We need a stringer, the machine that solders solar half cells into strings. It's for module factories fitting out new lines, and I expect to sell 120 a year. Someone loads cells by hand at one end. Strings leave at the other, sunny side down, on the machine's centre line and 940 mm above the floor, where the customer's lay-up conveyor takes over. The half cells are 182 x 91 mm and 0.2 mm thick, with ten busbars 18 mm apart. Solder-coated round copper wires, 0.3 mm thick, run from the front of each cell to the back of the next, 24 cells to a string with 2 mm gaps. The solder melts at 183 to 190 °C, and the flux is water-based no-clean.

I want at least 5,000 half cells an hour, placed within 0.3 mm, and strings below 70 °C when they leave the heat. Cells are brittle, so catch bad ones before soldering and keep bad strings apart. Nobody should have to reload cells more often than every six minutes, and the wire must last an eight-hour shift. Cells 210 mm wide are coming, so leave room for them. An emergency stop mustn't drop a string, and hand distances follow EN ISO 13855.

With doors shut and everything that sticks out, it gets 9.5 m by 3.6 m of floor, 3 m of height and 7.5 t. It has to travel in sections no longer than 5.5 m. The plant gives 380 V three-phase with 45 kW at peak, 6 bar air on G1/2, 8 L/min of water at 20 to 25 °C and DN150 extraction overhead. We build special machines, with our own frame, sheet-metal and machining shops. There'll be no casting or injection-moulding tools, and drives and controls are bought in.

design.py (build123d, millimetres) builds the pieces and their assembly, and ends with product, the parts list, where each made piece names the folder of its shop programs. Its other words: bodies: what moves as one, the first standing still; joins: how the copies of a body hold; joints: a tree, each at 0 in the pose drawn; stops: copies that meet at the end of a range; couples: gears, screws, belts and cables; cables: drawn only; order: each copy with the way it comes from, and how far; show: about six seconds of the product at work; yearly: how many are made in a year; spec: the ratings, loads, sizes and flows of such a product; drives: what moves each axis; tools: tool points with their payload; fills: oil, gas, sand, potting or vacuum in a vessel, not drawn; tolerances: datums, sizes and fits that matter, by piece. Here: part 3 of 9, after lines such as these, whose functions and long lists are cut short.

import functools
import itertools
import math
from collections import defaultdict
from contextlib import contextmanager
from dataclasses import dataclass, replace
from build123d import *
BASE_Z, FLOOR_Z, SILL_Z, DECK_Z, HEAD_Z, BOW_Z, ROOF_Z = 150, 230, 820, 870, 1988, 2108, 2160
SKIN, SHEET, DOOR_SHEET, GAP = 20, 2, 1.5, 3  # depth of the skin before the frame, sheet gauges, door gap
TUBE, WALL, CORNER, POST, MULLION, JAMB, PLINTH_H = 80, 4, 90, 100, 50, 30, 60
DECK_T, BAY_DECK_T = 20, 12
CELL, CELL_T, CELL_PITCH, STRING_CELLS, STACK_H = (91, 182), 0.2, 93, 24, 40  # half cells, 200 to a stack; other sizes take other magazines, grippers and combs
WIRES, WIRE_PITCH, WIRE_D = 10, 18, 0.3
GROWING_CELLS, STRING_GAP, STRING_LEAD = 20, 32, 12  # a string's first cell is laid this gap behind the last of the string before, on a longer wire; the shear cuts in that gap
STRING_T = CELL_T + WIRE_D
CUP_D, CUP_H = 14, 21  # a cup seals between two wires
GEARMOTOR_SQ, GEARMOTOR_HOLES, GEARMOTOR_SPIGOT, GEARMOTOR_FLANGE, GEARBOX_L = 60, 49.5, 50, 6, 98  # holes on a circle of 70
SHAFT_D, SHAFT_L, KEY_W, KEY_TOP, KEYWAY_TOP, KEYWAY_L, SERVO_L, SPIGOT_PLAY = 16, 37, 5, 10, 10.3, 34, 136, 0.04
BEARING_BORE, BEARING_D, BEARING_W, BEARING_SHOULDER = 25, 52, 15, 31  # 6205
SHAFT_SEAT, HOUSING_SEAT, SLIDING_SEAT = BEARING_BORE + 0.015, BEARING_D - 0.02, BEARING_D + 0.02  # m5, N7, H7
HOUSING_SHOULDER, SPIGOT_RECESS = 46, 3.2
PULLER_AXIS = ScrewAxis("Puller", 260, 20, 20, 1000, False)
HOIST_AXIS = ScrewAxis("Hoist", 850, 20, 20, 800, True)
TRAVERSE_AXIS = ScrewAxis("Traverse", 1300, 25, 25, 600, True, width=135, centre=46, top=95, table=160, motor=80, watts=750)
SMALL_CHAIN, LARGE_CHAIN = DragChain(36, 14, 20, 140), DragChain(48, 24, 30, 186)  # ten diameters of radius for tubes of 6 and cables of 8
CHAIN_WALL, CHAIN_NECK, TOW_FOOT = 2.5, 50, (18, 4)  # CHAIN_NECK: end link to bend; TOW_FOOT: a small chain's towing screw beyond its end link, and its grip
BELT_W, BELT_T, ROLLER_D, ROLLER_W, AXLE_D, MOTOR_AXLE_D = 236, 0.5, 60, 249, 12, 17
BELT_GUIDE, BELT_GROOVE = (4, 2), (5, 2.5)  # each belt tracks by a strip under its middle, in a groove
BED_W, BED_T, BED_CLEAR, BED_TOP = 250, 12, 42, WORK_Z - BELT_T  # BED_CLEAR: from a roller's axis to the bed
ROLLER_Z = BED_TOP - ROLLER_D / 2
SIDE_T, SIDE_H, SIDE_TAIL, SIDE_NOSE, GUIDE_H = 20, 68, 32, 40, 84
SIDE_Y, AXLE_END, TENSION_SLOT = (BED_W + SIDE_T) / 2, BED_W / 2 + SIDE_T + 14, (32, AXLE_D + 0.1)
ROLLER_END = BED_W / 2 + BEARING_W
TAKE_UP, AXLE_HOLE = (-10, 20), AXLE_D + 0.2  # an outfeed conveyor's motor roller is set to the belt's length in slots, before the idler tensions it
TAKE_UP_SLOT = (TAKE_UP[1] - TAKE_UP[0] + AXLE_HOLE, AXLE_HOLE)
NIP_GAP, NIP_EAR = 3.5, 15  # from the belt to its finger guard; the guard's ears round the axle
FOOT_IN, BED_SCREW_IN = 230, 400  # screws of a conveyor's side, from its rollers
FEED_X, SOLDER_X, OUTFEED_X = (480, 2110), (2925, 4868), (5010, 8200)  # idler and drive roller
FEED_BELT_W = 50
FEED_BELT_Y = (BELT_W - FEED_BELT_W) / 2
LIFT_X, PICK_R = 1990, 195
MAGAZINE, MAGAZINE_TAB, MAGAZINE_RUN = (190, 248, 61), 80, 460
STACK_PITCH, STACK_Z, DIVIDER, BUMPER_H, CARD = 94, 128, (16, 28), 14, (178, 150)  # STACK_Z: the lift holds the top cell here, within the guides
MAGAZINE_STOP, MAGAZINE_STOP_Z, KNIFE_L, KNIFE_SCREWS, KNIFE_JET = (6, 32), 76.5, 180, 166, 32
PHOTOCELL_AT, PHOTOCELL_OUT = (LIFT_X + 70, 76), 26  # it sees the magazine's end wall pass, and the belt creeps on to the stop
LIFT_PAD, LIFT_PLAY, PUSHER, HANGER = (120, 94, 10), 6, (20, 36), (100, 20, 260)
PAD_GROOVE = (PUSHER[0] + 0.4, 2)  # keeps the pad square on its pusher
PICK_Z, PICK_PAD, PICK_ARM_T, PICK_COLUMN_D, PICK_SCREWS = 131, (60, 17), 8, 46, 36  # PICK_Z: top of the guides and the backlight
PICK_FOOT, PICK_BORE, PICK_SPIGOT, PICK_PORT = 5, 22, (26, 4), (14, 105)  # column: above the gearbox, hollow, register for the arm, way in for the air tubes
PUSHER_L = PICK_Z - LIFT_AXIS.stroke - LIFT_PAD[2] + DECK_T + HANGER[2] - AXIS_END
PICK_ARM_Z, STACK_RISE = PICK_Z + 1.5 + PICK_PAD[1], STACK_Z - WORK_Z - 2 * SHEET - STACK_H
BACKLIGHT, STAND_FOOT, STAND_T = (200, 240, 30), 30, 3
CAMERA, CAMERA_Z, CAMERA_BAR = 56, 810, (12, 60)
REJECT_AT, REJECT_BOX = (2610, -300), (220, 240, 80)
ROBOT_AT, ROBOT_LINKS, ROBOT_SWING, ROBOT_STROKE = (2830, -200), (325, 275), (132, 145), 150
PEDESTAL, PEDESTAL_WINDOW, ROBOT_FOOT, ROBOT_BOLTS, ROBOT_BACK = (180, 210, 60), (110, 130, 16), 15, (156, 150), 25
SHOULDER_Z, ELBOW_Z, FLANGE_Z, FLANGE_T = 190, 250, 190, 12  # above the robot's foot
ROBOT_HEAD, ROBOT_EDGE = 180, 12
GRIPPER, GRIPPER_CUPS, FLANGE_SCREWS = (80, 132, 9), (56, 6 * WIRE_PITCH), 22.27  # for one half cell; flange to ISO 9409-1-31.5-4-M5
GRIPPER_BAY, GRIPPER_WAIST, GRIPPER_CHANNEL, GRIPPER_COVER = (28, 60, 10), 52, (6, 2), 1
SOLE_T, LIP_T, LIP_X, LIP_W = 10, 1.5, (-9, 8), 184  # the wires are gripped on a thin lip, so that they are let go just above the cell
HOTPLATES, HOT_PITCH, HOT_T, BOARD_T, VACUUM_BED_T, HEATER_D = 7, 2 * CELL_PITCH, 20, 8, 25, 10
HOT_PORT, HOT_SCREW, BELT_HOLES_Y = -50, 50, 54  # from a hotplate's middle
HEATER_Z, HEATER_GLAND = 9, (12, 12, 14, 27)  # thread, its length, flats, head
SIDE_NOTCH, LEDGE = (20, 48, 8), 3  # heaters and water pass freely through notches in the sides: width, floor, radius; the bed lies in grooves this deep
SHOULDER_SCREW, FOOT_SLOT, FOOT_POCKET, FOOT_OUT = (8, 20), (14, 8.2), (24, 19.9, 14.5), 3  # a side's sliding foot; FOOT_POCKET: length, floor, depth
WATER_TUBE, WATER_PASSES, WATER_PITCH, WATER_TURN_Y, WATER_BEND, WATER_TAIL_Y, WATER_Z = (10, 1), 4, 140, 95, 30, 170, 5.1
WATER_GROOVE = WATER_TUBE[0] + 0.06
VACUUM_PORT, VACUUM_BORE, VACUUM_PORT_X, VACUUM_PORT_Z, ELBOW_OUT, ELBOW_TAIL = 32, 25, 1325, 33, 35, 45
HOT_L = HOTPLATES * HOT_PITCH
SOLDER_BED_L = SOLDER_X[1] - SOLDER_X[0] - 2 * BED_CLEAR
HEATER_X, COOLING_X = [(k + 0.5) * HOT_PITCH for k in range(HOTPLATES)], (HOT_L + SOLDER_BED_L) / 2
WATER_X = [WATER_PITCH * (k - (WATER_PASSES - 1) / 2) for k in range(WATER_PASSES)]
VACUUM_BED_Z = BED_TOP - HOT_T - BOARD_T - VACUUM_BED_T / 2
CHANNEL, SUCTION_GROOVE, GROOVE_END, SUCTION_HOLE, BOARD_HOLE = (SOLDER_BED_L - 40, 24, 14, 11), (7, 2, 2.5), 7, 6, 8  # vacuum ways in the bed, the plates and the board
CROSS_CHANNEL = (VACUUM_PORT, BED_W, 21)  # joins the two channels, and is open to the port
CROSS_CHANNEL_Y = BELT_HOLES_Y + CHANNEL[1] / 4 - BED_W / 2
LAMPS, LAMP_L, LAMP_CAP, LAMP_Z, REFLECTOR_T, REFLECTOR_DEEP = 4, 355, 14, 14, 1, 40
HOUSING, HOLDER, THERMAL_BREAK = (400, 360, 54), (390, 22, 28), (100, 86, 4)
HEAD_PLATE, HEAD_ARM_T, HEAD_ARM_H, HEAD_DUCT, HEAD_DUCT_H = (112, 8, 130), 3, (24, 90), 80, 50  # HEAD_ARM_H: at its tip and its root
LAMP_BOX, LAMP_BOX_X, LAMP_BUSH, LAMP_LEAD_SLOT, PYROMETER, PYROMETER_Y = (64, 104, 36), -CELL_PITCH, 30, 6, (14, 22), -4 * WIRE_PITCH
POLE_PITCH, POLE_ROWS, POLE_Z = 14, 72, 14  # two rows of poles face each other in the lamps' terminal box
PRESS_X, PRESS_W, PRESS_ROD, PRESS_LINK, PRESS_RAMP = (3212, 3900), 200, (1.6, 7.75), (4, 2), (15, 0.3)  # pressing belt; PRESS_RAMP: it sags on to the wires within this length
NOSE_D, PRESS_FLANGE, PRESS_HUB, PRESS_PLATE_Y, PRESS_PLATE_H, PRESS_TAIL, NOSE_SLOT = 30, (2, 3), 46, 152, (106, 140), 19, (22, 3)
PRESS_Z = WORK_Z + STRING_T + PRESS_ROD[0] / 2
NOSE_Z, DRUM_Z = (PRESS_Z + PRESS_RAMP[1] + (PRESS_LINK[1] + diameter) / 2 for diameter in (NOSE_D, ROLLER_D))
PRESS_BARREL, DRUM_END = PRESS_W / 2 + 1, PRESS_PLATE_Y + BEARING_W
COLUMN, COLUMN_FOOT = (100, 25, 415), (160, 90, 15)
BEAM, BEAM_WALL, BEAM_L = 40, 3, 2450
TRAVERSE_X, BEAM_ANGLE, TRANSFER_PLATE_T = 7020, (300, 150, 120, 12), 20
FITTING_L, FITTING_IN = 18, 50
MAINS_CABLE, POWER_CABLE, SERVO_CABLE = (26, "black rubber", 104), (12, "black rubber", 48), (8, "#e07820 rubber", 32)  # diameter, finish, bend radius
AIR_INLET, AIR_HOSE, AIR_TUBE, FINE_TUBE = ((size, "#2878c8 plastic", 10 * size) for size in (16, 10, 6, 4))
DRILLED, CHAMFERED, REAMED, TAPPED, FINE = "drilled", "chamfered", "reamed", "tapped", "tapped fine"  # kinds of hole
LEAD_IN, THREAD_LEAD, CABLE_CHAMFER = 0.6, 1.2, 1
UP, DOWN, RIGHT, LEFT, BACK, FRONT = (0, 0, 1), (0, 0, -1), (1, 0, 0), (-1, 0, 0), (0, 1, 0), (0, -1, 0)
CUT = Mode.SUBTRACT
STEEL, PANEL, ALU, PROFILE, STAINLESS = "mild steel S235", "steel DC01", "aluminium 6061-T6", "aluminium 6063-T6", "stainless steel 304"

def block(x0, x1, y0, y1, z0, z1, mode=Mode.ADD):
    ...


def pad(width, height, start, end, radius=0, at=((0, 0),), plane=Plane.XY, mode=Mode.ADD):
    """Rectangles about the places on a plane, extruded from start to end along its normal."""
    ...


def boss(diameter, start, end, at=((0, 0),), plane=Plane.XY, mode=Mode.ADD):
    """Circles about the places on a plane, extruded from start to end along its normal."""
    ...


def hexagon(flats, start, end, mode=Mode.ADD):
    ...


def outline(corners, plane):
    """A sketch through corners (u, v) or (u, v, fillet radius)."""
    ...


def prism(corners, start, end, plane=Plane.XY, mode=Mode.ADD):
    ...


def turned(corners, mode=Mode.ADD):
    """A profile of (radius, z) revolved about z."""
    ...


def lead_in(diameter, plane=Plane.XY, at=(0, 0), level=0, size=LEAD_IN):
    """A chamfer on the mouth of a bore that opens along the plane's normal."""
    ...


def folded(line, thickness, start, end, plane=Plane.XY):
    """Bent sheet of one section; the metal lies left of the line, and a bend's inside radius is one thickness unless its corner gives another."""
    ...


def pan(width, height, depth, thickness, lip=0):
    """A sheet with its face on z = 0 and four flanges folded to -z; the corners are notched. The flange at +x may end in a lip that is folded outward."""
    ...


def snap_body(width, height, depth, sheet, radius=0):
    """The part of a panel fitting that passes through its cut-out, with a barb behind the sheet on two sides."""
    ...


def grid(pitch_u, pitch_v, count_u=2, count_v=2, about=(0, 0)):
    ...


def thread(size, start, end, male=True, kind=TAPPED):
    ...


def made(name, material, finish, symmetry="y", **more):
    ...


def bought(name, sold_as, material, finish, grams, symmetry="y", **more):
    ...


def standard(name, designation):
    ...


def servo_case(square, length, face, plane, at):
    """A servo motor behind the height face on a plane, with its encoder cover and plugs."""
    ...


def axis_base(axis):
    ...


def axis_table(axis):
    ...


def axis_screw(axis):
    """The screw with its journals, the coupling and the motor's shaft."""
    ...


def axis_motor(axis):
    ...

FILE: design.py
@bought("Puller servo motor", PULLER_AXIS.sold_as, "aluminium and steel", "black paint", 1130, "z")
def make_puller_servo_motor():
    with BuildPart() as part:
        axis_motor(PULLER_AXIS)
    return part.part


@bought("Hoist axis base", HOIST_AXIS.sold_as, "aluminium and steel", "aluminium", 6800)
def make_hoist_axis_base():
    with BuildPart() as part:
        axis_base(HOIST_AXIS)
    return part.part


@bought("Hoist axis table", HOIST_AXIS.sold_as, "aluminium and steel", "blackened steel", 900)
def make_hoist_axis_table():
    with BuildPart() as part:
        axis_table(HOIST_AXIS)
    return part.part


@bought("Hoist ball screw", HOIST_AXIS.sold_as, "bearing steel", "ground steel", 2600)
def make_hoist_ball_screw():
    with BuildPart() as part:
        axis_screw(HOIST_AXIS)
    return part.part


@bought("Hoist servo motor", HOIST_AXIS.sold_as, "aluminium and steel", "black paint", 1360, "z")
def make_hoist_servo_motor():
    with BuildPart() as part:
        axis_motor(HOIST_AXIS)
    return part.part


@bought("Traverse axis base", TRAVERSE_AXIS.sold_as, "aluminium and steel", "aluminium", 17000)
def make_traverse_axis_base():
    with BuildPart() as part:
        axis_base(TRAVERSE_AXIS)
    return part.part


@bought("Traverse axis table", TRAVERSE_AXIS.sold_as, "aluminium and steel", "blackened steel", 3400)
def make_traverse_axis_table():
    with BuildPart() as part:
        axis_table(TRAVERSE_AXIS)
    return part.part


@bought("Traverse ball screw", TRAVERSE_AXIS.sold_as, "bearing steel", "ground steel", 5900)
def make_traverse_ball_screw():
    with BuildPart() as part:
        axis_screw(TRAVERSE_AXIS)
    return part.part


@bought("Traverse servo motor", TRAVERSE_AXIS.sold_as, "aluminium and steel", "black paint", 2900, "z")
def make_traverse_servo_motor():
    with BuildPart() as part:
        axis_motor(TRAVERSE_AXIS)
    return part.part


GEARMOTOR = "AC servo gearmotor 23 N m, 400 W 3000 rpm, planetary gearbox 60, 20:1, absolute encoder, holding brake"


@bought("Gearmotor case", GEARMOTOR, "aluminium and steel", "black paint", 2720)
def make_gearmotor_case():
    with BuildPart() as part:
        pad(GEARMOTOR_SQ, GEARMOTOR_SQ, -GEARMOTOR_FLANGE, 0, 4)
        boss(58, -GEARBOX_L, 0)
        pad(GEARMOTOR_SQ, GEARMOTOR_SQ, -GEARBOX_L, 18 - GEARBOX_L, 4)
        servo_case(GEARMOTOR_SQ, SERVO_L, -GEARBOX_L, Plane.XY, (0, 0))
        boss(GEARMOTOR_SPIGOT - SPIGOT_PLAY, 0, 3)
        boss(SHAFT_D + 0.2, -GEARBOX_L - 61, 3, mode=CUT)
    return part.part


@bought("Gearmotor shaft", GEARMOTOR, "steel C45", "steel", 310)
def make_gearmotor_shaft():
    with BuildPart() as part:
        boss(SHAFT_D, -GEARBOX_L - 60, SHAFT_L)
        block(0, KEY_TOP, -KEY_W / 2, KEY_W / 2, 10, KEYWAY_L)
    return part.part


def keyed_bore(start, end):
    """For the gearmotor's shaft: 16 H7 with a keyway to DIN 6885."""
    boss(SHAFT_D, start, end, mode=CUT)
    block(0, KEYWAY_TOP, -KEY_W / 2, KEY_W / 2, start, end, CUT)


def bearing_housing(seat, plane=Plane.XY, at=(0, 0)):
    """Through a plate that lies on the plane: the gearmotor's register, a shoulder for the outer ring, and the bearing's seat."""
    boss(GEARMOTOR_SPIGOT, 0, SPIGOT_RECESS, [at], plane, CUT)
    boss(HOUSING_SHOULDER, 0, SIDE_T, [at], plane, CUT)
    boss(seat, SIDE_T - BEARING_W, SIDE_T, [at], plane, CUT)
    lead_in(seat, plane, at, SIDE_T)


@standard("Bearing outer ring", "BEARING 6205")
def make_bearing_outer_ring():
    with BuildPart() as part:
        boss(BEARING_D, 0, BEARING_W)
        boss(33.8, 0, BEARING_W, mode=CUT)
    return part.part


@standard("Bearing inner ring", "BEARING 6205")
def make_bearing_inner_ring():
    with BuildPart() as part:
        boss(33.6, 0, BEARING_W)
        boss(BEARING_BORE, 0, BEARING_W, mode=CUT)
    return part.part


@bought("Suction cup", "mark-free silicone suction cup 14 mm for solar cells, bellows, hollow M5 stud", "silicone", "#e8834a rubber", 3.4, threads=[thread(5, (0, 0, 0), (0, 0, -4.5))])
def make_suction_cup():
    with BuildPart() as part:
        turned([(1.1, -4.5), (2.5, -4.5), (2.5, 0), (4.5, 0), (4.5, 7.5), (6.6, 12), (4.5, 16), (CUP_D / 2, CUP_H), (CUP_D / 2 - 1.2, CUP_H), (1.1, 16)])
    return part.part


@bought("Tube fitting", "push-in fitting M5 for tube 6, with sealing ring", "brass", "chrome", 6, threads=[thread(5, (0, 0, 0), (0, 0, -BEAM_WALL))])
def make_tube_fitting():
    with BuildPart() as part:
        hexagon(12, 0, 8)
        turned([(0, -BEAM_WALL), (2.5, -BEAM_WALL), (2.5, 0), (5.5, 0), (5.5, FITTING_L), (0, FITTING_L)])
        boss(2.5, -BEAM_WALL, FITTING_L, mode=CUT)
        boss(AIR_TUBE[0], 6, FITTING_L, mode=CUT)
    return part.part


# ---- Pieces: drag chains; x = 0 at the end link, z = 0 under the lying run. The bend travels with the towed end, simplified ----
def chain_run(chain, axis):
    half, end = chain.width / 2, axis.stroke + chain.pitch
    with BuildSketch(Plane.XZ, mode=Mode.PRIVATE) as side:
        with Locations((end - CHAIN_NECK, chain.height / 2)):
            SlotCenterToCenter(2 * end, chain.height)
        Rectangle(2 * end, 2 * chain.link, mode=Mode.INTERSECT)
    extrude(side.sketch, half, both=True)
    block(-end, end, CHAIN_WALL - half, half - CHAIN_WALL, CHAIN_WALL, chain.link - CHAIN_WALL, CUT)
    block(-end, -CHAIN_NECK, CHAIN_WALL - half, half - CHAIN_WALL, CHAIN_WALL, chain.link, CUT)
    links = [(end - (k + 0.6) * chain.pitch, 0) for k in range((end + CHAIN_NECK) // chain.pitch)]
    pad(chain.pitch / 2, chain.width - 2 * CHAIN_WALL, 0, chain.link, at=links, mode=CUT)  # between the cross bars
    block(end, end + chain.pitch, -half, half, 0, CHAIN_WALL)  # end bracket


def chain_bend(chain):
    half, centre = chain.width / 2, [(-CHAIN_NECK, chain.height / 2)]
    for wall, mode in ((0, Mode.ADD), (CHAIN_WALL, CUT)):
        with BuildSketch(Plane.XZ, mode=Mode.PRIVATE) as side:
            with Locations((0, chain.height / 2)):
                SlotCenterToCenter(2 * CHAIN_NECK, chain.height - 2 * wall)
                SlotCenterToCenter(2 * CHAIN_NECK, chain.height - 2 * (chain.link - wall), mode=CUT)
            with Locations((chain.pitch / 2, chain.link + 0.1)):
                Rectangle(2 * chain.height, chain.height, align=(Align.MAX, Align.MIN), mode=Mode.INTERSECT)
        extrude(side.sketch, half - wall, both=True, mode=mode)
    with BuildSketch(Plane.XZ, mode=Mode.PRIVATE) as gaps:
        with Locations(*centre), PolarLocations((chain.height - chain.link) / 2, 4, 100, 140):
            Rectangle(chain.link + 4, chain.pitch / 2)
    extrude(gaps.sketch, half - CHAIN_WALL, both=True, mode=CUT)
    pad(chain.pitch, 9, chain.height - chain.link, chain.height)  # divider of the end link


def towing_bracket(chain, seat):
    """It stands on the towed part, at the height seat, and carries the end link."""
    (screw, grip), end, half = TOW_FOOT, chain.pitch / 2, chain.width / 2
    block(end - 2 * grip, end, -half, half, seat, chain.height - chain.link)
    block(end - 2 * grip, screw + 2 * grip, -half, half, seat, seat + grip)


@bought("Puller chain run", SMALL_CHAIN.sold_as(PULLER_AXIS), "PA6", "black plastic", 75)
def make_puller_chain_run():
    with BuildPart() as part:
        chain_run(SMALL_CHAIN, PULLER_AXIS)
    return part.part


@bought("Puller chain bend", SMALL_CHAIN.sold_as(PULLER_AXIS), "PA6", "black plastic", 70)
def make_puller_chain_bend():
    with BuildPart() as part:
        chain_bend(SMALL_CHAIN)
        towing_bracket(SMALL_CHAIN, PULLER_AXIS.top + SOLE_T)
    return part.part


@bought("Hoist chain run", SMALL_CHAIN.sold_as(HOIST_AXIS), "PA6", "black plastic", 190)
def make_hoist_chain_run():
    with BuildPart() as part:
        chain_run(SMALL_CHAIN, HOIST_AXIS)
    return part.part


@bought("Hoist chain bend", SMALL_CHAIN.sold_as(HOIST_AXIS), "PA6", "black plastic", 70)
def make_hoist_chain_bend():
    with BuildPart() as part:
        chain_bend(SMALL_CHAIN)
        towing_bracket(SMALL_CHAIN, HOIST_AXIS.top + BEAM_ANGLE[3])
    return part.part


@bought("Traverse chain run", LARGE_CHAIN.sold_as(TRAVERSE_AXIS), "PA6", "black plastic", 620)
def make_traverse_chain_run():
    with BuildPart() as part:
        chain_run(LARGE_CHAIN, TRAVERSE_AXIS)
    return part.part


@bought("Traverse chain bend", LARGE_CHAIN.sold_as(TRAVERSE_AXIS), "PA6", "black plastic", 110)
def make_traverse_chain_bend():
    with BuildPart() as part:
        chain_bend(LARGE_CHAIN)
    return part.part


# ---- Pieces: conveyors; x = 0 on the idler's axis ----
def conveyor_side(ends, height):
    block(-SIDE_TAIL, ends[1] - ends[0] + SIDE_NOSE, -SIDE_T / 2, SIDE_T / 2, 0, height)
    pad(*TENSION_SLOT, -SIDE_T, SIDE_T, AXLE_D / 2, [(0, ROLLER_Z)], Plane.XZ, CUT)  # the idler is tensioned in this slot


def belt(ends, width, outside=ROLLER_D + 2 * BELT_T, inside=ROLLER_D):
    span = ends[1] - ends[0]
    with BuildSketch(Plane.XZ, mode=Mode.PRIVATE) as loop:
        with Locations((span / 2, 0)):
            SlotCenterToCenter(span, outside)
            SlotCenterToCenter(span, inside, mode=CUT)
    extrude(loop.sketch, width / 2, both=True)


def guided_belt(ends, width=BELT_W):
    """It comes open: it is threaded round the conveyor, a spare on the end of the old belt, and spliced there with a hand press."""
    belt(ends, width)
    belt(ends, BELT_GUIDE[0], ROLLER_D, ROLLER_D - 2 * BELT_GUIDE[1])


def belt_bed(ends, width, grooves):
    block(BED_CLEAR, ends[1] - ends[0] - BED_CLEAR, -width / 2, width / 2, -BED_T, 0)
    for y in grooves:
        block(0, ends[1] - ends[0], y - BELT_GROOVE[0] / 2, y + BELT_GROOVE[0] / 2, -BELT_GROOVE[1], 0, CUT)


def grooved_barrel(width, grooves=(-FEED_BELT_Y, 0, FEED_BELT_Y)):
    """Corners (radius, place) of a roller for belts with guide strips: one wide belt, or two narrow ones."""
    (groove, depth), radius = BELT_GROOVE, ROLLER_D / 2
    notch = [(radius, -groove / 2), (radius - depth, -groove / 2), (radius - depth, groove / 2), (radius, groove / 2)]
    return [(0, -width / 2), (radius, -width / 2), *[(r, middle + place) for middle in grooves for r, place in notch], (radius, width / 2), (0, width / 2)]


def roller_shell(barrel, axle):
    end = barrel[-1][1]
    revolve(outline(barrel, Plane.XY), Axis.Y)
    boss(ROLLER_D - 8, 20 - end, end - 20, plane=Plane.XZ, mode=CUT)
    boss(axle + 0.1, -BED_W, BED_W, plane=Plane.XZ, mode=CUT)


def motor_axle(shoulders):
    boss(AXLE_D, -AXLE_END, AXLE_END, plane=Plane.XZ)
    boss(MOTOR_AXLE_D, -shoulders / 2, shoulders / 2, plane=Plane.XZ)
    boss(44, -60, 60, plane=Plane.XZ)  # motor and gear
    boss(6.5, -AXLE_END, AXLE_END, plane=Plane.XZ, mode=CUT)  # way for the lead


IDLER = f"conveyor roller 60 x {ROLLER_W} with three guide grooves, on two ball bearings, axle 12 with cross holes M6"
GUARDED_W = ROLLER_W - 2 * SHEET  # leaves room for the ears of the nip guard
MOTOR_ROLLER, OUTLET_ROLLER = (f"motor roller 60 x {width} with three guide grooves, on ball bearings, brushless 48 V 50 W with encoder, ratio 30, hollow axle with M12 ends"
                               for width in (ROLLER_W, GUARDED_W))
AXLE_THREADS = [thread(AXLE_D, (0, hand * SIDE_Y, 0), (0, hand * AXLE_END, 0)) for hand in (-1, 1)]


@bought("Idler shell", IDLER, "steel", "zinc steel", 900)
def make_idler_shell():
    with BuildPart() as part:
        roller_shell(grooved_barrel(ROLLER_W), AXLE_D)
    return part.part


@bought("Idler axle", IDLER, "steel", "steel", 260)
def make_idler_axle():
    with BuildPart() as part:
        boss(AXLE_D, -BED_W / 2 - SIDE_T, BED_W / 2 + SIDE_T, plane=Plane.XZ)
    return part.part


@bought("Motor roller shell", MOTOR_ROLLER, "steel", "dark grey paint", 1000)
def make_motor_roller_shell():
    with BuildPart() as part:
        roller_shell(grooved_barrel(ROLLER_W), MOTOR_AXLE_D)
    return part.part


@bought("Motor roller axle", MOTOR_ROLLER, "steel", "steel", 900, threads=AXLE_THREADS)
def make_motor_roller_axle():
    with BuildPart() as part:
        motor_axle(BED_W)
    return part.part


@bought("Outlet roller shell", OUTLET_ROLLER, "steel", "dark grey paint", 1000)
def make_outlet_roller_shell():
    with BuildPart() as part:
        roller_shell(grooved_barrel(GUARDED_W), MOTOR_AXLE_D)
    return part.part


@bought("Outlet roller axle", OUTLET_ROLLER, "steel", "steel", 900, threads=AXLE_THREADS)
def make_outlet_roller_axle():
    with BuildPart() as part:
        motor_axle(BED_W - 2 * SHEET)
    return part.part


@made("Nip guard", STAINLESS, "stainless steel")
def make_nip_guard():
    """It keeps fingers from where the belt runs down toward the deck. Its forked ears go on the motor roller's axle from below, so that it follows the take-up."""
    web, half = ROLLER_D / 2 + BELT_T + NIP_GAP + SHEET, BED_W / 2
    with BuildPart() as part:
        folded([(-NIP_EAR, -half), (web, -half), (web, half), (-NIP_EAR, half)], SHEET, -ROLLER_Z, NIP_EAR)
        block(NIP_EAR, web, -half, half, 0, NIP_EAR, CUT)
        pad(AXLE_HOLE, 2 * NIP_EAR + AXLE_HOLE, -half, half, AXLE_D / 2, [(0, NIP_EAR)], Plane.XZ, CUT)
    return part.part


@made("Feed conveyor side", ALU, "aluminium")
def make_feed_conveyor_side():
    with BuildPart() as part:
        conveyor_side(FEED_X, GUIDE_H)
    return part.part


@made("Feed conveyor bed", ALU, "aluminium")
def make_feed_conveyor_bed():
    with BuildPart() as part:
        belt_bed(FEED_X, BED_W, (-FEED_BELT_Y, FEED_BELT_Y))
        pad(LIFT_PAD[0] + LIFT_PLAY, LIFT_PAD[1] + LIFT_PLAY, -BED_T, 0, 8, [(LIFT_X - FEED_X[0], 0)], mode=CUT)
    return part.part


@bought("Feed belt", "flat polyurethane belt 50 x 0.5 with guide strip 4 x 2 and finger splice", "PU", "#2c7a54 rubber", 140, flexible=True)
def make_feed_belt():
    with BuildPart() as part:
        guided_belt(FEED_X, FEED_BELT_W)
    return part.part


@bought("Magazine photocell", "diffuse photocell M8 x 1 with lock nut, range 60, PNP, 24 V", "brass", "chrome", 20, threads=[thread(8, (0, 0, 0), (0, 0, 1 - SIDE_T), kind=FINE)])
def make_magazine_photocell():
    with BuildPart() as part:
        boss(8, 1 - SIDE_T, PHOTOCELL_OUT)
        hexagon(13, 0, 4)
        boss(5, 1 - SIDE_T, 1.5 - SIDE_T, mode=CUT)  # lens
    return part.part


TAKE_UP_AT = (OUTFEED_X[1] - OUTFEED_X[0] + sum(TAKE_UP) / 2, ROLLER_Z)


@made("Outfeed conveyor side", ALU, "aluminium")
def make_outfeed_conveyor_side():
    with BuildPart() as part:
        conveyor_side(OUTFEED_X, BED_TOP - BED_T)
        pad(*TAKE_UP_SLOT, -SIDE_T, SIDE_T, AXLE_D / 2, [TAKE_UP_AT], Plane.XZ, CUT)
    return part.part


@made("Outfeed conveyor bed", ALU, "aluminium")
def make_outfeed_conveyor_bed():
    with BuildPart() as part:
        belt_bed(OUTFEED_X, BED_W + 2 * SIDE_T, [0])  # it lies on the sides
    return part.part


@bought("Outfeed belt", f"flat polyurethane belt {BELT_W} x 0.5 with guide strip 4 x 2 and finger splice", "PU", "#77797c rubber", 950, flexible=True)
def make_outfeed_belt():
    with BuildPart() as part:
        guided_belt(OUTFEED_X)
    return part.part


SIDE_NOTCHES = [(BED_CLEAR + x, SIDE_H) for x in (*HEATER_X, COOLING_X + WATER_X[0], COOLING_X + WATER_X[-1])]
BED_GROOVE = (SOLDER_BED_L + 12, VACUUM_BED_T + 0.1, 5)
BED_GROOVE_AT = (BED_CLEAR + SOLDER_BED_L / 2, VACUUM_BED_Z + (BED_GROOVE[1] - VACUUM_BED_T) / 2)


@made("Soldering conveyor side", ALU, "aluminium", None)
def make_soldering_conveyor_side():
    """The bed lies in a groove of its +y side. It is fixed to the deck at the drive's end, and grows toward the idler under a shoulder screw."""
    span, (notch, notch_floor, notch_r), (pocket, pocket_floor, pocket_deep) = SOLDER_X[1] - SOLDER_X[0], SIDE_NOTCH, FOOT_POCKET
    with BuildPart() as part:
        conveyor_side(SOLDER_X, SIDE_H)
        block(span - SIDE_NOSE, span + SIDE_NOSE, -SIDE_T / 2, SIDE_T / 2, 0, 2 * ROLLER_Z)
        bearing_housing(SLIDING_SEAT, Plane.ZX.offset(-SIDE_T / 2), (ROLLER_Z, span))
        pad(*BED_GROOVE[:2], -SIDE_T / 2, LEDGE - SIDE_T / 2, BED_GROOVE[2], [BED_GROOVE_AT], Plane.XZ, CUT)
        pad(notch, 2 * (SIDE_H - notch_floor), -SIDE_T, SIDE_T, notch_r, SIDE_NOTCHES, Plane.XZ, CUT)
        pad(pocket, 2 * pocket_deep, pocket_floor, SIDE_H, AXLE_D / 2, [(FOOT_IN, -SIDE_T / 2)], mode=CUT)
        pad(*FOOT_SLOT, 0, pocket_floor, SHOULDER_SCREW[0] / 2, [(FOOT_IN, -FOOT_OUT)], mode=CUT)
    return part.part


@made("Soldering conveyor side mirrored", ALU, "aluminium", "x")
def make_soldering_conveyor_side_mirrored():
    return mirror(make_soldering_conveyor_side(), about=Plane.YZ)


@made("Drive roller", "steel C45", "chrome")
def make_drive_roller():
    half = BED_W / 2
    with BuildPart() as part:
        turned(grooved_barrel(ROLLER_W, [0]))
        boss(BEARING_SHOULDER, -half, half)
        boss(SHAFT_SEAT, -ROLLER_END, ROLLER_END)
        chamfer(part.edges().group_by(Axis.Z)[0] + part.edges().group_by(Axis.Z)[-1], LEAD_IN)
        keyed_bore(-ROLLER_END, KEYWAY_L - ROLLER_END)
        boss(SHAFT_D, -ROLLER_END, SHAFT_L - ROLLER_END, mode=CUT)
        lead_in(SHAFT_D, Plane.YX, level=ROLLER_END)
    return part.part


@bought("Soldering belt", f"flat perforated PTFE-glass belt {BELT_W} x 0.5 with aramid guide strip 4 x 2 and flush heat-sealed finger splice, 260 C", "PTFE", "#b99a62 plastic", 900, flexible=True)
def make_soldering_belt():
    span = SOLDER_X[1] - SOLDER_X[0]
    with BuildSketch(Plane.XZ.shift_origin((span / 2, 0, 0))) as section:
        SlotCenterToCenter(span, ROLLER_D)
    loop = section.sketch.wire()
    count = round(2 * loop.length / CELL_PITCH)
    holes = [Plane(loop @ (k / count) + (0, y, 0), BACK, (loop % (k / count)).cross(Vector(BACK))) for k in range(count) for y in (-BELT_HOLES_Y, BELT_HOLES_Y)]
    with BuildPart() as part:
        guided_belt(SOLDER_X)
        with Locations(*holes):
            Cylinder(2.5, 8 * BELT_T, mode=CUT)
    return part.part

# ---- Pieces: pressing belt; x = 0 on the nose roller's axis, z = 0 on the deck ----
def pressing_loop(outward, plane):
    """What lies within the belt's middle line, or within a line so far outside it."""
    span, (ramp, rise), low = PRESS_X[1] - PRESS_X[0], PRESS_RAMP, PRESS_Z - outward
    nose, drum = (z - low - rise for z in (NOSE_Z, DRUM_Z))
    slope = 2 * math.atan((DRUM_Z - NOSE_Z) / span)
    top = [(x - radius * math.sin(slope), z + radius * math.cos(slope)) for x, z, radius in ((span, DRUM_Z, drum), (0, NOSE_Z, nose))]
    with BuildSketch(plane, mode=Mode.PRIVATE) as loop:
        with BuildLine():
            Polyline((0, low + rise), (ramp, low), (span - ramp, low), (span, low + rise))
            ThreePointArc((span, low + rise), (span + drum, DRUM_Z), top[0])
            Line(*top)
            ThreePointArc(top[1], (-nose, NOSE_Z), (0, low + rise))
        make_face()
    return loop.sketch


@bought("Pressing belt", "endless stainless rod belt 200 wide, rods 1.6 at 7.75, 79 % open, with edge links, 400 C", "stainless steel", "stainless steel", 800)
def make_pressing_belt():
    """It travels with the string, and its rods lie on every wire from before the lamps until the solder has set."""
    (rod, pitch), (width, height) = PRESS_ROD, PRESS_LINK
    middle = pressing_loop(0, Plane.XY).wire()
    count = round(middle.length / pitch)
    with BuildPart() as part:
        for start in (-PRESS_W / 2, PRESS_W / 2 - width):
            for outward, mode in ((height / 2, Mode.ADD), (-height / 2, CUT)):
                extrude(pressing_loop(outward, Plane.XZ.offset(start)), width, dir=FRONT, mode=mode)
        boss(rod, (width - PRESS_W) / 2, (PRESS_W - width) / 2, [tuple(middle @ (k / count))[:2] for k in range(count)], Plane.XZ)
    return part.part


def flanged_barrel(diameter, flange_z):
    """The drum guides the belt's inner edge and the nose roller its outer one, so that the belt slips off once the nose roller is out."""
    rim, width = PRESS_FLANGE
    boss(diameter, -PRESS_BARREL - width, PRESS_BARREL + width)
    boss(diameter + 2 * rim, flange_z, flange_z + width)


@made("Pressing drum", ALU, "aluminium")
def make_pressing_drum():
    with BuildPart() as part:
        flanged_barrel(ROLLER_D, -PRESS_BARREL - PRESS_FLANGE[1])
        boss(PRESS_HUB, -DRUM_END, 0)
        keyed_bore(-DRUM_END, KEYWAY_L - DRUM_END)
        boss(SHAFT_D, -DRUM_END, SHAFT_L - DRUM_END, mode=CUT)
        lead_in(SHAFT_D, Plane.YX, level=DRUM_END)
    return part.part


NOSE_ROLLER = "overhung flanged conveyor roller 30 x 202 on two ball bearings, for 250 C, stud M12"
NOSE_STUD_END = PRESS_PLATE_Y + SIDE_T + 14


@bought("Nose roller shell", NOSE_ROLLER, "stainless steel", "stainless steel", 380)
def make_nose_roller_shell():
    with BuildPart() as part:
        flanged_barrel(NOSE_D, PRESS_BARREL)
        boss(AXLE_D + 0.1, -PRESS_W, PRESS_W, mode=CUT)
    return part.part


@bought("Nose roller axle", NOSE_ROLLER, "stainless steel", "stainless steel", 340, threads=[thread(AXLE_D, (0, 0, -PRESS_PLATE_Y - SIDE_T / 2), (0, 0, -NOSE_STUD_END))])
def make_nose_roller_axle():
    end = PRESS_BARREL + PRESS_FLANGE[1] + 0.2
    with BuildPart() as part:
        boss(AXLE_D, -NOSE_STUD_END, end)
        hexagon(19, -PRESS_PLATE_Y, -end)
        boss(MOTOR_AXLE_D, end, end + 2)
    return part.part


@made("Pressing belt plate", ALU, "aluminium")
def make_pressing_belt_plate():
    span, (low, high), (slot, offset) = PRESS_X[1] - PRESS_X[0], PRESS_PLATE_H, NOSE_SLOT
    with BuildPart() as part:
        block(-PRESS_TAIL, span, -SIDE_T / 2, SIDE_T / 2, 0, low)
        block(span - SIDE_NOSE, span + SIDE_NOSE, -SIDE_T / 2, SIDE_T / 2, 0, high)
        pad(slot, TENSION_SLOT[1], -SIDE_T, SIDE_T, AXLE_D / 2, [(offset, NOSE_Z)], Plane.XZ, CUT)  # the nose roller sets the sag in this slot
        boss(GEARMOTOR_SPIGOT, -SIDE_T, SIDE_T, [(span, DRUM_Z)], Plane.XZ, CUT)
    return part.part


# ---- Pieces: soldering table; x = 0 at the start of the bed ----
PLATE_PORTS, COOLING_PORTS = (grid(0, 2 * BELT_HOLES_Y, 1, 2, (x, 0)) for x in (HOT_PORT, 0))
HOT_PORTS = [(middle + x, y) for middle in HEATER_X for x, y in PLATE_PORTS]
BOARD_PORTS = HOT_PORTS + [(COOLING_X + x, y) for x, y in COOLING_PORTS]
PLATE_HALF = BED_W / 2 - 1


@made("Vacuum bed", ALU, "aluminium", None)
def make_vacuum_bed():
    with BuildPart() as part:
        block(0, SOLDER_BED_L, -BED_W / 2 - LEDGE, BED_W / 2 + LEDGE, -VACUUM_BED_T, 0)
        pad(*CHANNEL[:2], -CHANNEL[2], 0, CHANNEL[3], grid(0, 2 * BELT_HOLES_Y, 1, 2, (SOLDER_BED_L / 2, 0)), mode=CUT)
        pad(*CROSS_CHANNEL[:2], -CROSS_CHANNEL[2], 0, CHANNEL[3], [(VACUUM_PORT_X, CROSS_CHANNEL_Y)], mode=CUT)
    return part.part


@made("Vacuum bed mirrored", ALU, "aluminium", "x")
def make_vacuum_bed_mirrored():
    return mirror(make_vacuum_bed(), about=Plane.YZ)


@bought("Hose elbow", "swivel elbow M32 x 1.5 with hose tail, bore 25, with sealing ring", "aluminium", "aluminium", 110, "x", threads=[thread(VACUUM_PORT, (0, 0, 0), (0, 0, -12))])
def make_hose_elbow():
    with BuildPart() as part:
        boss(VACUUM_PORT, -12, 0)
        hexagon(41, 0, 8)
        boss(38, 8, ELBOW_OUT + 19)
        boss(VACUUM_BORE + 4, 0, ELBOW_TAIL, [(0, ELBOW_OUT)], Plane.XZ)
        boss(VACUUM_BORE + 1, -12, ELBOW_OUT + 15, mode=CUT)
        boss(VACUUM_BORE, 0, ELBOW_TAIL, [(0, ELBOW_OUT)], Plane.XZ, CUT)
    return part.part


@made("Insulating board", "mica sheet", "#b9b27a plastic")
def make_insulating_board():
    """It is the lid of the bed's channels too."""
    with BuildPart() as part:
        block(0, SOLDER_BED_L, -BED_W / 2, BED_W / 2, 0, BOARD_T)
        boss(BOARD_HOLE, 0, BOARD_T, BOARD_PORTS, mode=CUT)
    return part.part


def suction_plate(pitch, ports):
    """Its grooves lie under the belt's two rows of holes; 1 mm all round lets it grow."""
    width, depth, radius = SUCTION_GROOVE
    pad(pitch - 2, 2 * PLATE_HALF, 0, HOT_T)
    pad(pitch, BELT_GROOVE[0], HOT_T - BELT_GROOVE[1], HOT_T, mode=CUT)
    pad(pitch - 2 * GROOVE_END, width, HOT_T - depth, HOT_T, radius, grid(0, 2 * BELT_HOLES_Y, 1, 2), mode=CUT)
    boss(SUCTION_HOLE, 0, HOT_T, ports, mode=CUT)


@made("Hotplate", ALU, "aluminium")
def make_hotplate():
    with BuildPart() as part:
        suction_plate(HOT_PITCH, PLATE_PORTS)
        boss(HEATER_D, -BED_W, BED_W, [(0, HEATER_Z)], Plane.XZ, CUT)
    return part.part


@bought("Cartridge heater", "screw-in cartridge heater 10 x 246, bush M12 x 1, 230 V 800 W, with earth core and thermocouple", "stainless steel", "stainless steel", 110,
        threads=[thread(HEATER_GLAND[0], (0, 0, 0), (0, 0, -HEATER_GLAND[1]), kind=FINE)])
def make_cartridge_heater():
    """It is screwed into the mouth of its own bore, and touches nothing but its hotplate."""
    size, length, flats, head = HEATER_GLAND
    with BuildPart() as part:
        boss(HEATER_D - 0.04, 2 - 2 * PLATE_HALF, 0)
        boss(size, -length, 0)
        hexagon(flats, 0, head)
    return part.part


def water_way():
    """The cooling tube's centre line: to and fro across the plate, with both ends toward the doors."""
    corners = [(x, (-1) ** k * y) for k, x in enumerate(WATER_X) for y in (-WATER_TURN_Y, WATER_TURN_Y)]
    with BuildLine(Plane.XY.offset(WATER_Z), mode=Mode.PRIVATE) as way:
        FilletPolyline((WATER_X[0], -WATER_TAIL_Y), *corners[1:-1], (WATER_X[-1], -WATER_TAIL_Y), radius=WATER_BEND)
    return way.wire()


WATER_START = Plane.XZ.offset(WATER_TAIL_Y).shift_origin((WATER_X[0], -WATER_TAIL_Y, WATER_Z))


@made("Cooling plate", ALU, "aluminium", "x")
def make_cooling_plate():
    with BuildPart() as part:
        suction_plate(SOLDER_BED_L - HOT_L, COOLING_PORTS)
        with BuildSketch(WATER_START, mode=Mode.PRIVATE) as groove:
            with Locations((0, -WATER_GROOVE / 2)):
                SlotCenterToCenter(WATER_GROOVE, WATER_GROOVE, rotation=90)
        sweep(groove.sketch, water_way(), mode=CUT)
    return part.part


@made("Cooling tube", "copper", "copper", "x")
def make_cooling_tube():
    """It is bedded in the cooling plate with heat-conducting epoxy, and takes 2 kW from belt and cells."""
    diameter, wall = WATER_TUBE
    with BuildPart() as part:
        with BuildSketch(WATER_START, mode=Mode.PRIVATE) as section:
            Circle(diameter / 2)
            Circle(diameter / 2 - wall, mode=CUT)
        sweep(section.sketch, water_way())
    return part.part


# ---- Pieces: lamp head; z = 0 on the housing's top ----
@made("Lamp housing", STAINLESS, "stainless steel")
def make_lamp_housing():
    with BuildPart() as part:
        pan(*HOUSING, SHEET)
        boss(HEAD_DUCT - 2 * SHEET, -SHEET, 0, mode=CUT)
        pad(LAMP_BUSH, LAMP_BUSH, -SHEET, 0, at=[(LAMP_BOX_X, 0)], mode=CUT)
    return part.part


@made("Head duct", STAINLESS, "stainless steel")
def make_head_duct():
    with BuildPart() as part:
        boss(HEAD_DUCT, 0, HEAD_DUCT_H)
        boss(HEAD_DUCT - 2 * SHEET, 0, HEAD_DUCT_H, mode=CUT)
    return part.part


@made("Head plate", STAINLESS, "stainless steel", "x")
def make_head_plate():
    with BuildPart() as part:
        block(-HEAD_PLATE[0] / 2, HEAD_PLATE[0] / 2, 0, HEAD_PLATE[1], -20, HEAD_PLATE[2])
    return part.part


@made("Head arm", STAINLESS, "stainless steel", "x")
def make_head_arm():
    """A channel on the housing's top, whose cheeks rise to the head plate."""
    half, root, (low, high) = HEAD_PLATE[0] / 2, HOUSING[1] / 2, HEAD_ARM_H
    tip = 20 - root
    with BuildPart() as part:
        folded([(-half, high), (-half, 0), (half, 0), (half, high)], HEAD_ARM_T, -root, -tip, Plane.XZ)
        prism([(tip, low), (root - 30, high), (tip, high)], -half, half, Plane.YZ, CUT)
        boss(HEAD_DUCT + 1, 0, HEAD_ARM_T, mode=CUT)
    return part.part


@made("Reflector", "aluminium 1050-H14", "polished aluminium")
def make_reflector():
    crown, depth = 16, REFLECTOR_DEEP
    rim = crown + depth / math.tan(math.radians(60))
    troughs = [(x + u, v) for x, _ in grid(CELL_PITCH, 0, LAMPS, 1) for u, v in ((-rim, -depth), (-crown, 0), (crown, 0), (rim, -depth))]
    with BuildPart() as part:
        folded(troughs[::-1], REFLECTOR_T, -145, 145, Plane.XZ)
    return part.part


@made("Lamp holder", ALU, "aluminium", "x")
def make_lamp_holder():
    with BuildPart() as part:
        pad(*HOLDER[:2], 0, HOLDER[2])
        boss(LAMP_CAP + 0.2, -HOLDER[1], HOLDER[1], grid(CELL_PITCH, 0, LAMPS, 1, (0, LAMP_Z)), Plane.XZ, CUT)
        pad(LAMP_LEAD_SLOT, HOLDER[1], LAMP_Z, HOLDER[2], at=grid(CELL_PITCH, 0, LAMPS, 1), mode=CUT)  # the leads pass here as a lamp slides in
    return part.part


@bought("Infrared lamp", "infrared lamp 2000 W, 235 V, heated 280, 355 long, round ceramic caps with radial glass-silk leads", "quartz glass", "#ff8a3c plastic", 41)
def make_infrared_lamp():
    with BuildPart() as part:
        boss(11, -LAMP_L / 2, LAMP_L / 2, plane=Plane.XZ)
        for start in (-LAMP_L / 2, LAMP_L / 2 - 20):
            boss(LAMP_CAP, start, start + 20, plane=Plane.XZ)
    return part.part


@bought("Lamp terminal box", "covered steatite terminal block, 8 poles and earth, 450 V 24 A, with gland, and a bush with steel snap springs", "steatite and aluminium", "#b4b6b8 paint", 240)
def make_lamp_terminal_box():
    length, width, height = LAMP_BOX
    with BuildPart() as part:
        pad(length, width, 0, height, 4)
        pad(length + 2, width + 2, height - 8, height, 5)  # lid
        pad(length - 4, width - 4, 2, height - 2, 2, mode=CUT)
        pad(POLE_PITCH - 2, 12, 2, POLE_Z + 8, at=grid(POLE_PITCH, POLE_ROWS + 12, LAMPS, 2))  # poles
        hexagon(22, height, height + 14)
        boss(POWER_CABLE[0], height, height + 14, mode=CUT)
        pad(LAMP_BUSH - 4, LAMP_BUSH - 4, 0, 2, mode=CUT)
        snap_body(LAMP_BUSH, LAMP_BUSH, 3 * SHEET, SHEET)
    return part.part


@bought("Pyrometer", "miniature infrared thermometer head M12 x 1, 22:1, 50 to 600 C, for air of 180 C, 4 to 20 mA, 24 V", "stainless steel", "stainless steel", 40,
        threads=[thread(12, (0, 0, 0), (0, 0, -6), kind=FINE)])
def make_pyrometer():
    with BuildPart() as part:
        boss(PYROMETER[0], 0, PYROMETER[1])
        hexagon(PYROMETER[0] + 2, 0, 4)
        boss(12, -6, 0)
        boss(8, -6, -4, mode=CUT)  # lens
    return part.part


@bought("Exhaust flow switch", "air flow switch M12 x 1, for air of 180 C, opens under 1 m/s, 24 V", "stainless steel", "stainless steel", 45,
        threads=[thread(12, (0, 0, 0), (0, 0, -6), kind=FINE)])
def make_exhaust_flow_switch():
    with BuildPart() as part:
        hexagon(17, 0, PYROMETER[1])
        boss(12, -6, 0)
        boss(7, -22, -6)  # probe
    return part.part


@bought("Thermal cut-out", "bimetal thermal cut-out 180 C with manual reset, stud M4, 24 V", "steatite and stainless steel", "#e8e4d8 plastic", 10, threads=[thread(4, (0, 0, 0), (0, 0, -5))])
def make_thermal_cut_out():
    with BuildPart() as part:
        boss(4, -5, 0)
        hexagon(17, 0, 4)
        boss(16, 4, PYROMETER[1])
    return part.part


@made("Thermal break", "mica sheet", "#b9b27a plastic")
def make_thermal_break():
    with BuildPart() as part:
        pad(*THERMAL_BREAK[:2], 0, THERMAL_BREAK[2], 4)
    return part.part


@made("Head column", ALU, "aluminium", "x")
def make_head_column():
    with BuildPart() as part:
        pad(*COLUMN[:2], 0, COLUMN[2])
    return part.part


@made("Head column foot", ALU, "aluminium", "x")
def make_head_column_foot():
    with BuildPart() as part:
        pad(*COLUMN_FOOT[:2], 0, COLUMN_FOOT[2], 6)
    return part.part


# ---- Pieces: cell feed, vision and robots ----
@made("Cell magazine", "aluminium 5052-H32", "aluminium")
def make_cell_magazine():
    """Its end walls meet the stop pin, and wrap round the cells' corners. Each side guide has a flange that parts the two stacks."""
    (length, width, height), (reach, tall) = MAGAZINE, DIVIDER
    end, wall, half = length / 2, CELL[1] / 2 + 1 + SHEET, MAGAZINE_TAB / 2
    with BuildPart() as part:
        folded([(-end, height), (-end, 0), (end, 0), (end, height)], SHEET, -width / 2, width / 2, Plane.XZ)
        pad(length, width, BUMPER_H, height, at=grid(0, width + 2 * (wall - 3 * SHEET), 1, 2), mode=CUT)
        pad(LIFT_PAD[0] + LIFT_PLAY, LIFT_PAD[1] + LIFT_PLAY, 0, SHEET, 8, mode=CUT)
        pad(MAGAZINE_TAB + 2 * SHEET, width, 0, SHEET, at=grid(0, width + 2 * (wall - 3 * SHEET), 1, 2), mode=CUT)  # relief cuts
        for hand in (-1, 1):
            folded([(hand * u, hand * v) for u, v in ((end - reach, -wall), (end, -wall), (end, wall), (end - reach, wall))], SHEET, height - tall, height)
            folded([(hand * (wall - 4 * SHEET), 0), (hand * wall, 0), (hand * wall, height)][::hand], SHEET, -half, half, Plane.YZ)
            block(-3 * SHEET, half, hand * (wall - SHEET), hand * wall, height - tall - SHEET, height, CUT)
            folded([(SHEET / 2, hand * (wall - reach)), (SHEET / 2, hand * wall), (-3 * SHEET, hand * wall)][::hand], SHEET, height - tall, height)
    return part.part


@bought("Cell stack", "two stacks of 200 silicon half cells 182 x 91 on their packing card", "silicon", "#18266e paint", 2900, prop=True)
def make_cell_stack():
    with BuildPart() as part:
        pad(*CARD, 0, SHEET, 4)
        pad(*CELL, SHEET, SHEET + STACK_H, at=grid(STACK_PITCH, 0, 2, 1))
    return part.part


def cell_string(cells):
    pad(*CELL, 0, CELL_T, at=grid(CELL_PITCH, 0, cells, 1))
    pad((cells - 1) * CELL_PITCH + CELL[0] + 2 * STRING_LEAD, 2 * WIRE_D, CELL_T, STRING_T, at=grid(0, WIRE_PITCH, 1, WIRES))  # wires on one face


@bought("Cell string", "string of 24 soldered half cells", "silicon", "#18266e paint", 200, prop=True)
def make_cell_string():
    with BuildPart() as part:
        cell_string(STRING_CELLS)
    return part.part


@bought("Growing string", f"string of {GROWING_CELLS} half cells on the soldering belt", "silicon", "#18266e paint", 150, prop=True)
def make_growing_string():
    with BuildPart() as part:
        cell_string(GROWING_CELLS)
    return part.part


@made("Lift hanger", ALU, "aluminium", "x")
def make_lift_hanger():
    with BuildPart() as part:
        pad(*HANGER[:2], -HANGER[2], 0)
    return part.part


@made("Lift pusher", ALU, "aluminium", "x")
def make_lift_pusher():
    with BuildPart() as part:
        pad(PUSHER[1], PUSHER[0], -PUSHER_L, 0)
    return part.part


@made("Lift pad", ALU, "aluminium")
def make_lift_pad():
    with BuildPart() as part:
        pad(*LIFT_PAD[:2], -PAD_GROOVE[1], LIFT_PAD[2], 8)
        pad(LIFT_PAD[0], PAD_GROOVE[0], -PAD_GROOVE[1], 0, mode=CUT)
    return part.part


@bought("Air knife", "air knife 180 with two flat jets, throttle, and fibre sensor for the top cell, 6 bar", "aluminium", "aluminium", 320, "x")
def make_air_knife():
    with BuildPart() as part:
        pad(KNIFE_L, SIDE_T, 0, PICK_Z - GUIDE_H, 2)
        jets = grid(MAGAZINE_TAB + KNIFE_JET + 2 * SHEET, 0, 2, 1, (0, SIDE_T / 2))
        pad(KNIFE_JET, 12, STACK_Z - GUIDE_H - 1, STACK_Z - GUIDE_H - 0.5, at=jets, mode=CUT)  # they pass beside the magazine's guides
    return part.part


@made("Pick column", ALU, "aluminium")
def make_pick_column():
    top = PICK_ARM_Z + DECK_T
    with BuildPart() as part:
        boss(PICK_COLUMN_D, PICK_FOOT, top)
        boss(PICK_SPIGOT[0] - SPIGOT_PLAY, top, top + PICK_SPIGOT[1])
        chamfer(part.edges().group_by(Axis.Z)[0] + part.edges().group_by(Axis.Z)[-1], LEAD_IN)
        boss(PICK_BORE, PICK_FOOT + SHAFT_L, top + PICK_SPIGOT[1], mode=CUT)
        keyed_bore(PICK_FOOT, PICK_FOOT + SHAFT_L)
        lead_in(SHAFT_D, Plane.YX, level=-PICK_FOOT)
    return part.part


@made("Pick arm", ALU, "aluminium")
def make_pick_arm():
    tip = PICK_R + CELL_PITCH / 2 + 22
    quarter = [(22, 34, 20), (70, 17, 60), (110, 17, 60), (135, 30, 20), (tip, 30, 12)]
    half = quarter + [(u, -v, r) for u, v, r in quarter[::-1]]
    with BuildPart() as part:
        prism(half + [(-u, -v, r) for u, v, r in half], 0, PICK_ARM_T)
        pad(56, 8, 0, PICK_ARM_T, 3.5, grid(2 * PICK_R, 34), mode=CUT)
        boss(PICK_SPIGOT[0], 0, PICK_ARM_T, mode=CUT)
    return part.part


@bought("Bernoulli pad", "Bernoulli gripper 60 mm with six mark-free rubber friction pads, M8 stud with push-in socket 4, 6 N at 4 bar", "PEEK", "#d8cfb4 plastic", 60, threads=[thread(8, (0, 0, 0), (0, 0, PICK_ARM_T))])
def make_bernoulli_pad():
    radius, height = PICK_PAD[0] / 2, PICK_PAD[1]
    with BuildPart() as part:
        turned([(2, PICK_ARM_T), (4, PICK_ARM_T), (4, 0), (14, 0), (radius, 6 - height), (radius, 0.5 - height), (10, 0.5 - height), (2, 3 - height)])
        boss(8, -height, 1 - height, PolarLocations(radius - 6, 6).local_locations)  # the cell is drawn against these pads, and they carry it round
    return part.part


@made("Backlight stand", PANEL, "black paint")
def make_backlight_stand():
    y, top = BACKLIGHT[1] / 2, PICK_Z - BACKLIGHT[2]
    with BuildPart() as part:
        folded([(y + STAND_FOOT, STAND_T), (y, STAND_T), (y, top), (-y, top), (-y, STAND_T), (-y - STAND_FOOT, STAND_T)], STAND_T, -80, 80, Plane.YZ)
    return part.part


@bought("Backlight", "LED backlight 200 x 240 with glass top, 24 V 20 W", "aluminium and glass", "white plastic", 1500)
def make_backlight():
    with BuildPart() as part:
        pad(*BACKLIGHT[:2], 0, BACKLIGHT[2], 5)
    return part.part


@made("Camera bar", ALU, "aluminium")
def make_camera_bar():
    with BuildPart() as part:
        pad(*CAMERA_BAR, -CAMERA / 2, HEAD_Z + TUBE - DECK_Z - CAMERA_Z)
    return part.part


def camera():
    pad(CAMERA, CAMERA, -CAMERA / 2, CAMERA / 2, 4)
    turned([(0, -CAMERA / 2), (19, -CAMERA / 2), (19, -80), (55, -80), (55, -100), (36, -100), (19, -88), (0, -88)])  # lens and ring light


@bought("Camera", "GigE camera 12 Mpixel with 25 mm lens and LED ring light, 24 V 14 W", "aluminium and glass", "black paint", 650)
def make_camera():
    with BuildPart() as part:
        camera()
    return part.part


@bought("String camera", "GigE camera 12 Mpixel with 16 mm lens and LED ring light, 24 V 14 W", "aluminium and glass", "black paint", 650)
def make_string_camera():
    with BuildPart() as part:
        camera()
    return part.part


@made("Reject box", STAINLESS, "stainless steel")
def make_reject_box():
    with BuildPart() as part:
        pan(*REJECT_BOX, DOOR_SHEET)
    return part.part


@made("Robot pedestal", ALU, "aluminium", "x")
def make_robot_pedestal():
    with BuildPart() as part:
        pad(*PEDESTAL[:2], 0, PEDESTAL[2], 8)
        pad(*PEDESTAL_WINDOW[:2], 0, PEDESTAL[2], PEDESTAL_WINDOW[2], mode=CUT)
    return part.part


ROBOT = "four-axis SCARA robot, reach 600, 6 kg, AC servo motors with absolute encoders, strain wave reducers, quill brake"


def link(length, root, tip, height):
    lean = math.asin((root - tip) / (2 * length))
    flank = [(x + d / 2 * math.sin(lean), -d / 2 * math.cos(lean)) for x, d in ((0, root), (length, tip))]
    other = [(x, -y) for x, y in flank]
    with BuildSketch(mode=Mode.PRIVATE) as plan:
        with BuildLine():
            Line(*flank)
            ThreePointArc(flank[1], (length + tip / 2, 0), other[1])
            Line(*other[::-1])
            ThreePointArc(other[0], (-root / 2, 0), flank[0])
        make_face()
    extrude(plan.sketch, height, dir=UP)


@bought("Robot base", ROBOT, "aluminium and steel", "#ecebe6 paint", 8000)
def make_robot_base():
    with BuildPart() as part:
        pad(PEDESTAL[1] - 20, PEDESTAL[0], 0, ROBOT_FOOT, 12, [(-ROBOT_BACK, 0)])
        pad(180, 130, ROBOT_FOOT, SHOULDER_Z - 25, 40, [(-ROBOT_BACK, 0)])
        fillet(part.edges().group_by(Axis.Z)[-1], ROBOT_EDGE / 3)
        boss(120, 0, SHOULDER_Z)
        boss(60.2, SHOULDER_Z - 40, SHOULDER_Z, mode=CUT)
    return part.part


@bought("Robot inner arm", ROBOT, "aluminium and steel", "#ecebe6 paint", 3200)
def make_robot_inner_arm():
    height = ELBOW_Z - SHOULDER_Z
    with BuildPart() as part:
        link(ROBOT_LINKS[0], 120, 100, height)
        fillet(part.edges().group_by(Axis.Z)[-1], ROBOT_EDGE)
        boss(60, -40, 0)
        boss(50.2, height - 40, height, [(ROBOT_LINKS[0], 0)], mode=CUT)
    return part.part


@bought("Robot outer arm", ROBOT, "aluminium and steel", "#ecebe6 paint", 5600)
def make_robot_outer_arm():
    length = ROBOT_LINKS[1]
    with BuildPart() as part:
        link(length, 116, 92, 2 * ROBOT_HEAD)
        prism([(-60, 0), (length + 50, 0), (length + 50, 120), (200, 120, 60), (120, ROBOT_HEAD, 60), (-60, ROBOT_HEAD)], -60, 60, Plane.XZ, Mode.INTERSECT)  # the cover falls toward the quill
        fillet([edge for edge in part.edges() if edge.bounding_box().min.Z > 100 and edge not in part.edges().filter_by(Axis.Y)], ROBOT_EDGE)
        boss(50, -40, 0)
        boss(20.1, 0, ROBOT_HEAD, [(length, 0)], mode=CUT)
    return part.part


@bought("Robot quill", ROBOT, "bearing steel", "ground steel", 700)
def make_robot_quill():
    with BuildPart() as part:
        boss(20, 0, 350)
        boss(32, 338, 350)  # stop collar
        boss(12.1, 0, 350, mode=CUT)
    return part.part


@bought("Robot flange", ROBOT, "steel", "blackened steel", 150)
def make_robot_flange():
    with BuildPart() as part:
        boss(44, 0, FLANGE_T)
        boss(12, FLANGE_T, 60)
        boss(6, 0, 60, mode=CUT)
    return part.part


def gripper_blank(thickness):
    pad(*GRIPPER[:2], -thickness, 0, 12)
    pad(*GRIPPER_BAY[:2], -thickness, 0, GRIPPER_BAY[2], grid(0, GRIPPER_WAIST + GRIPPER_BAY[1], 1, 2), mode=CUT)


@made("Cell gripper plate", ALU, "aluminium")
def make_cell_gripper_plate():
    width, depth = GRIPPER_CHANNEL
    with BuildPart() as part:
        gripper_blank(GRIPPER[2])
        with BuildSketch():  # vacuum channels from the robot's hollow quill to the four cups
            SlotCenterToCenter(GRIPPER_CUPS[0], width)
            with Locations(*grid(GRIPPER_CUPS[0], 0, 2, 1)):
                SlotCenterToCenter(GRIPPER_CUPS[1], width, rotation=90)
        extrude(amount=-depth, mode=CUT)
    return part.part


@made("Gripper cover", "aluminium 5052-H32", "aluminium")
def make_gripper_cover():
    with BuildPart() as part:
        gripper_blank(GRIPPER_COVER)
        boss(GRIPPER_CHANNEL[0], -GRIPPER_COVER, 0, mode=CUT)
    return part.part
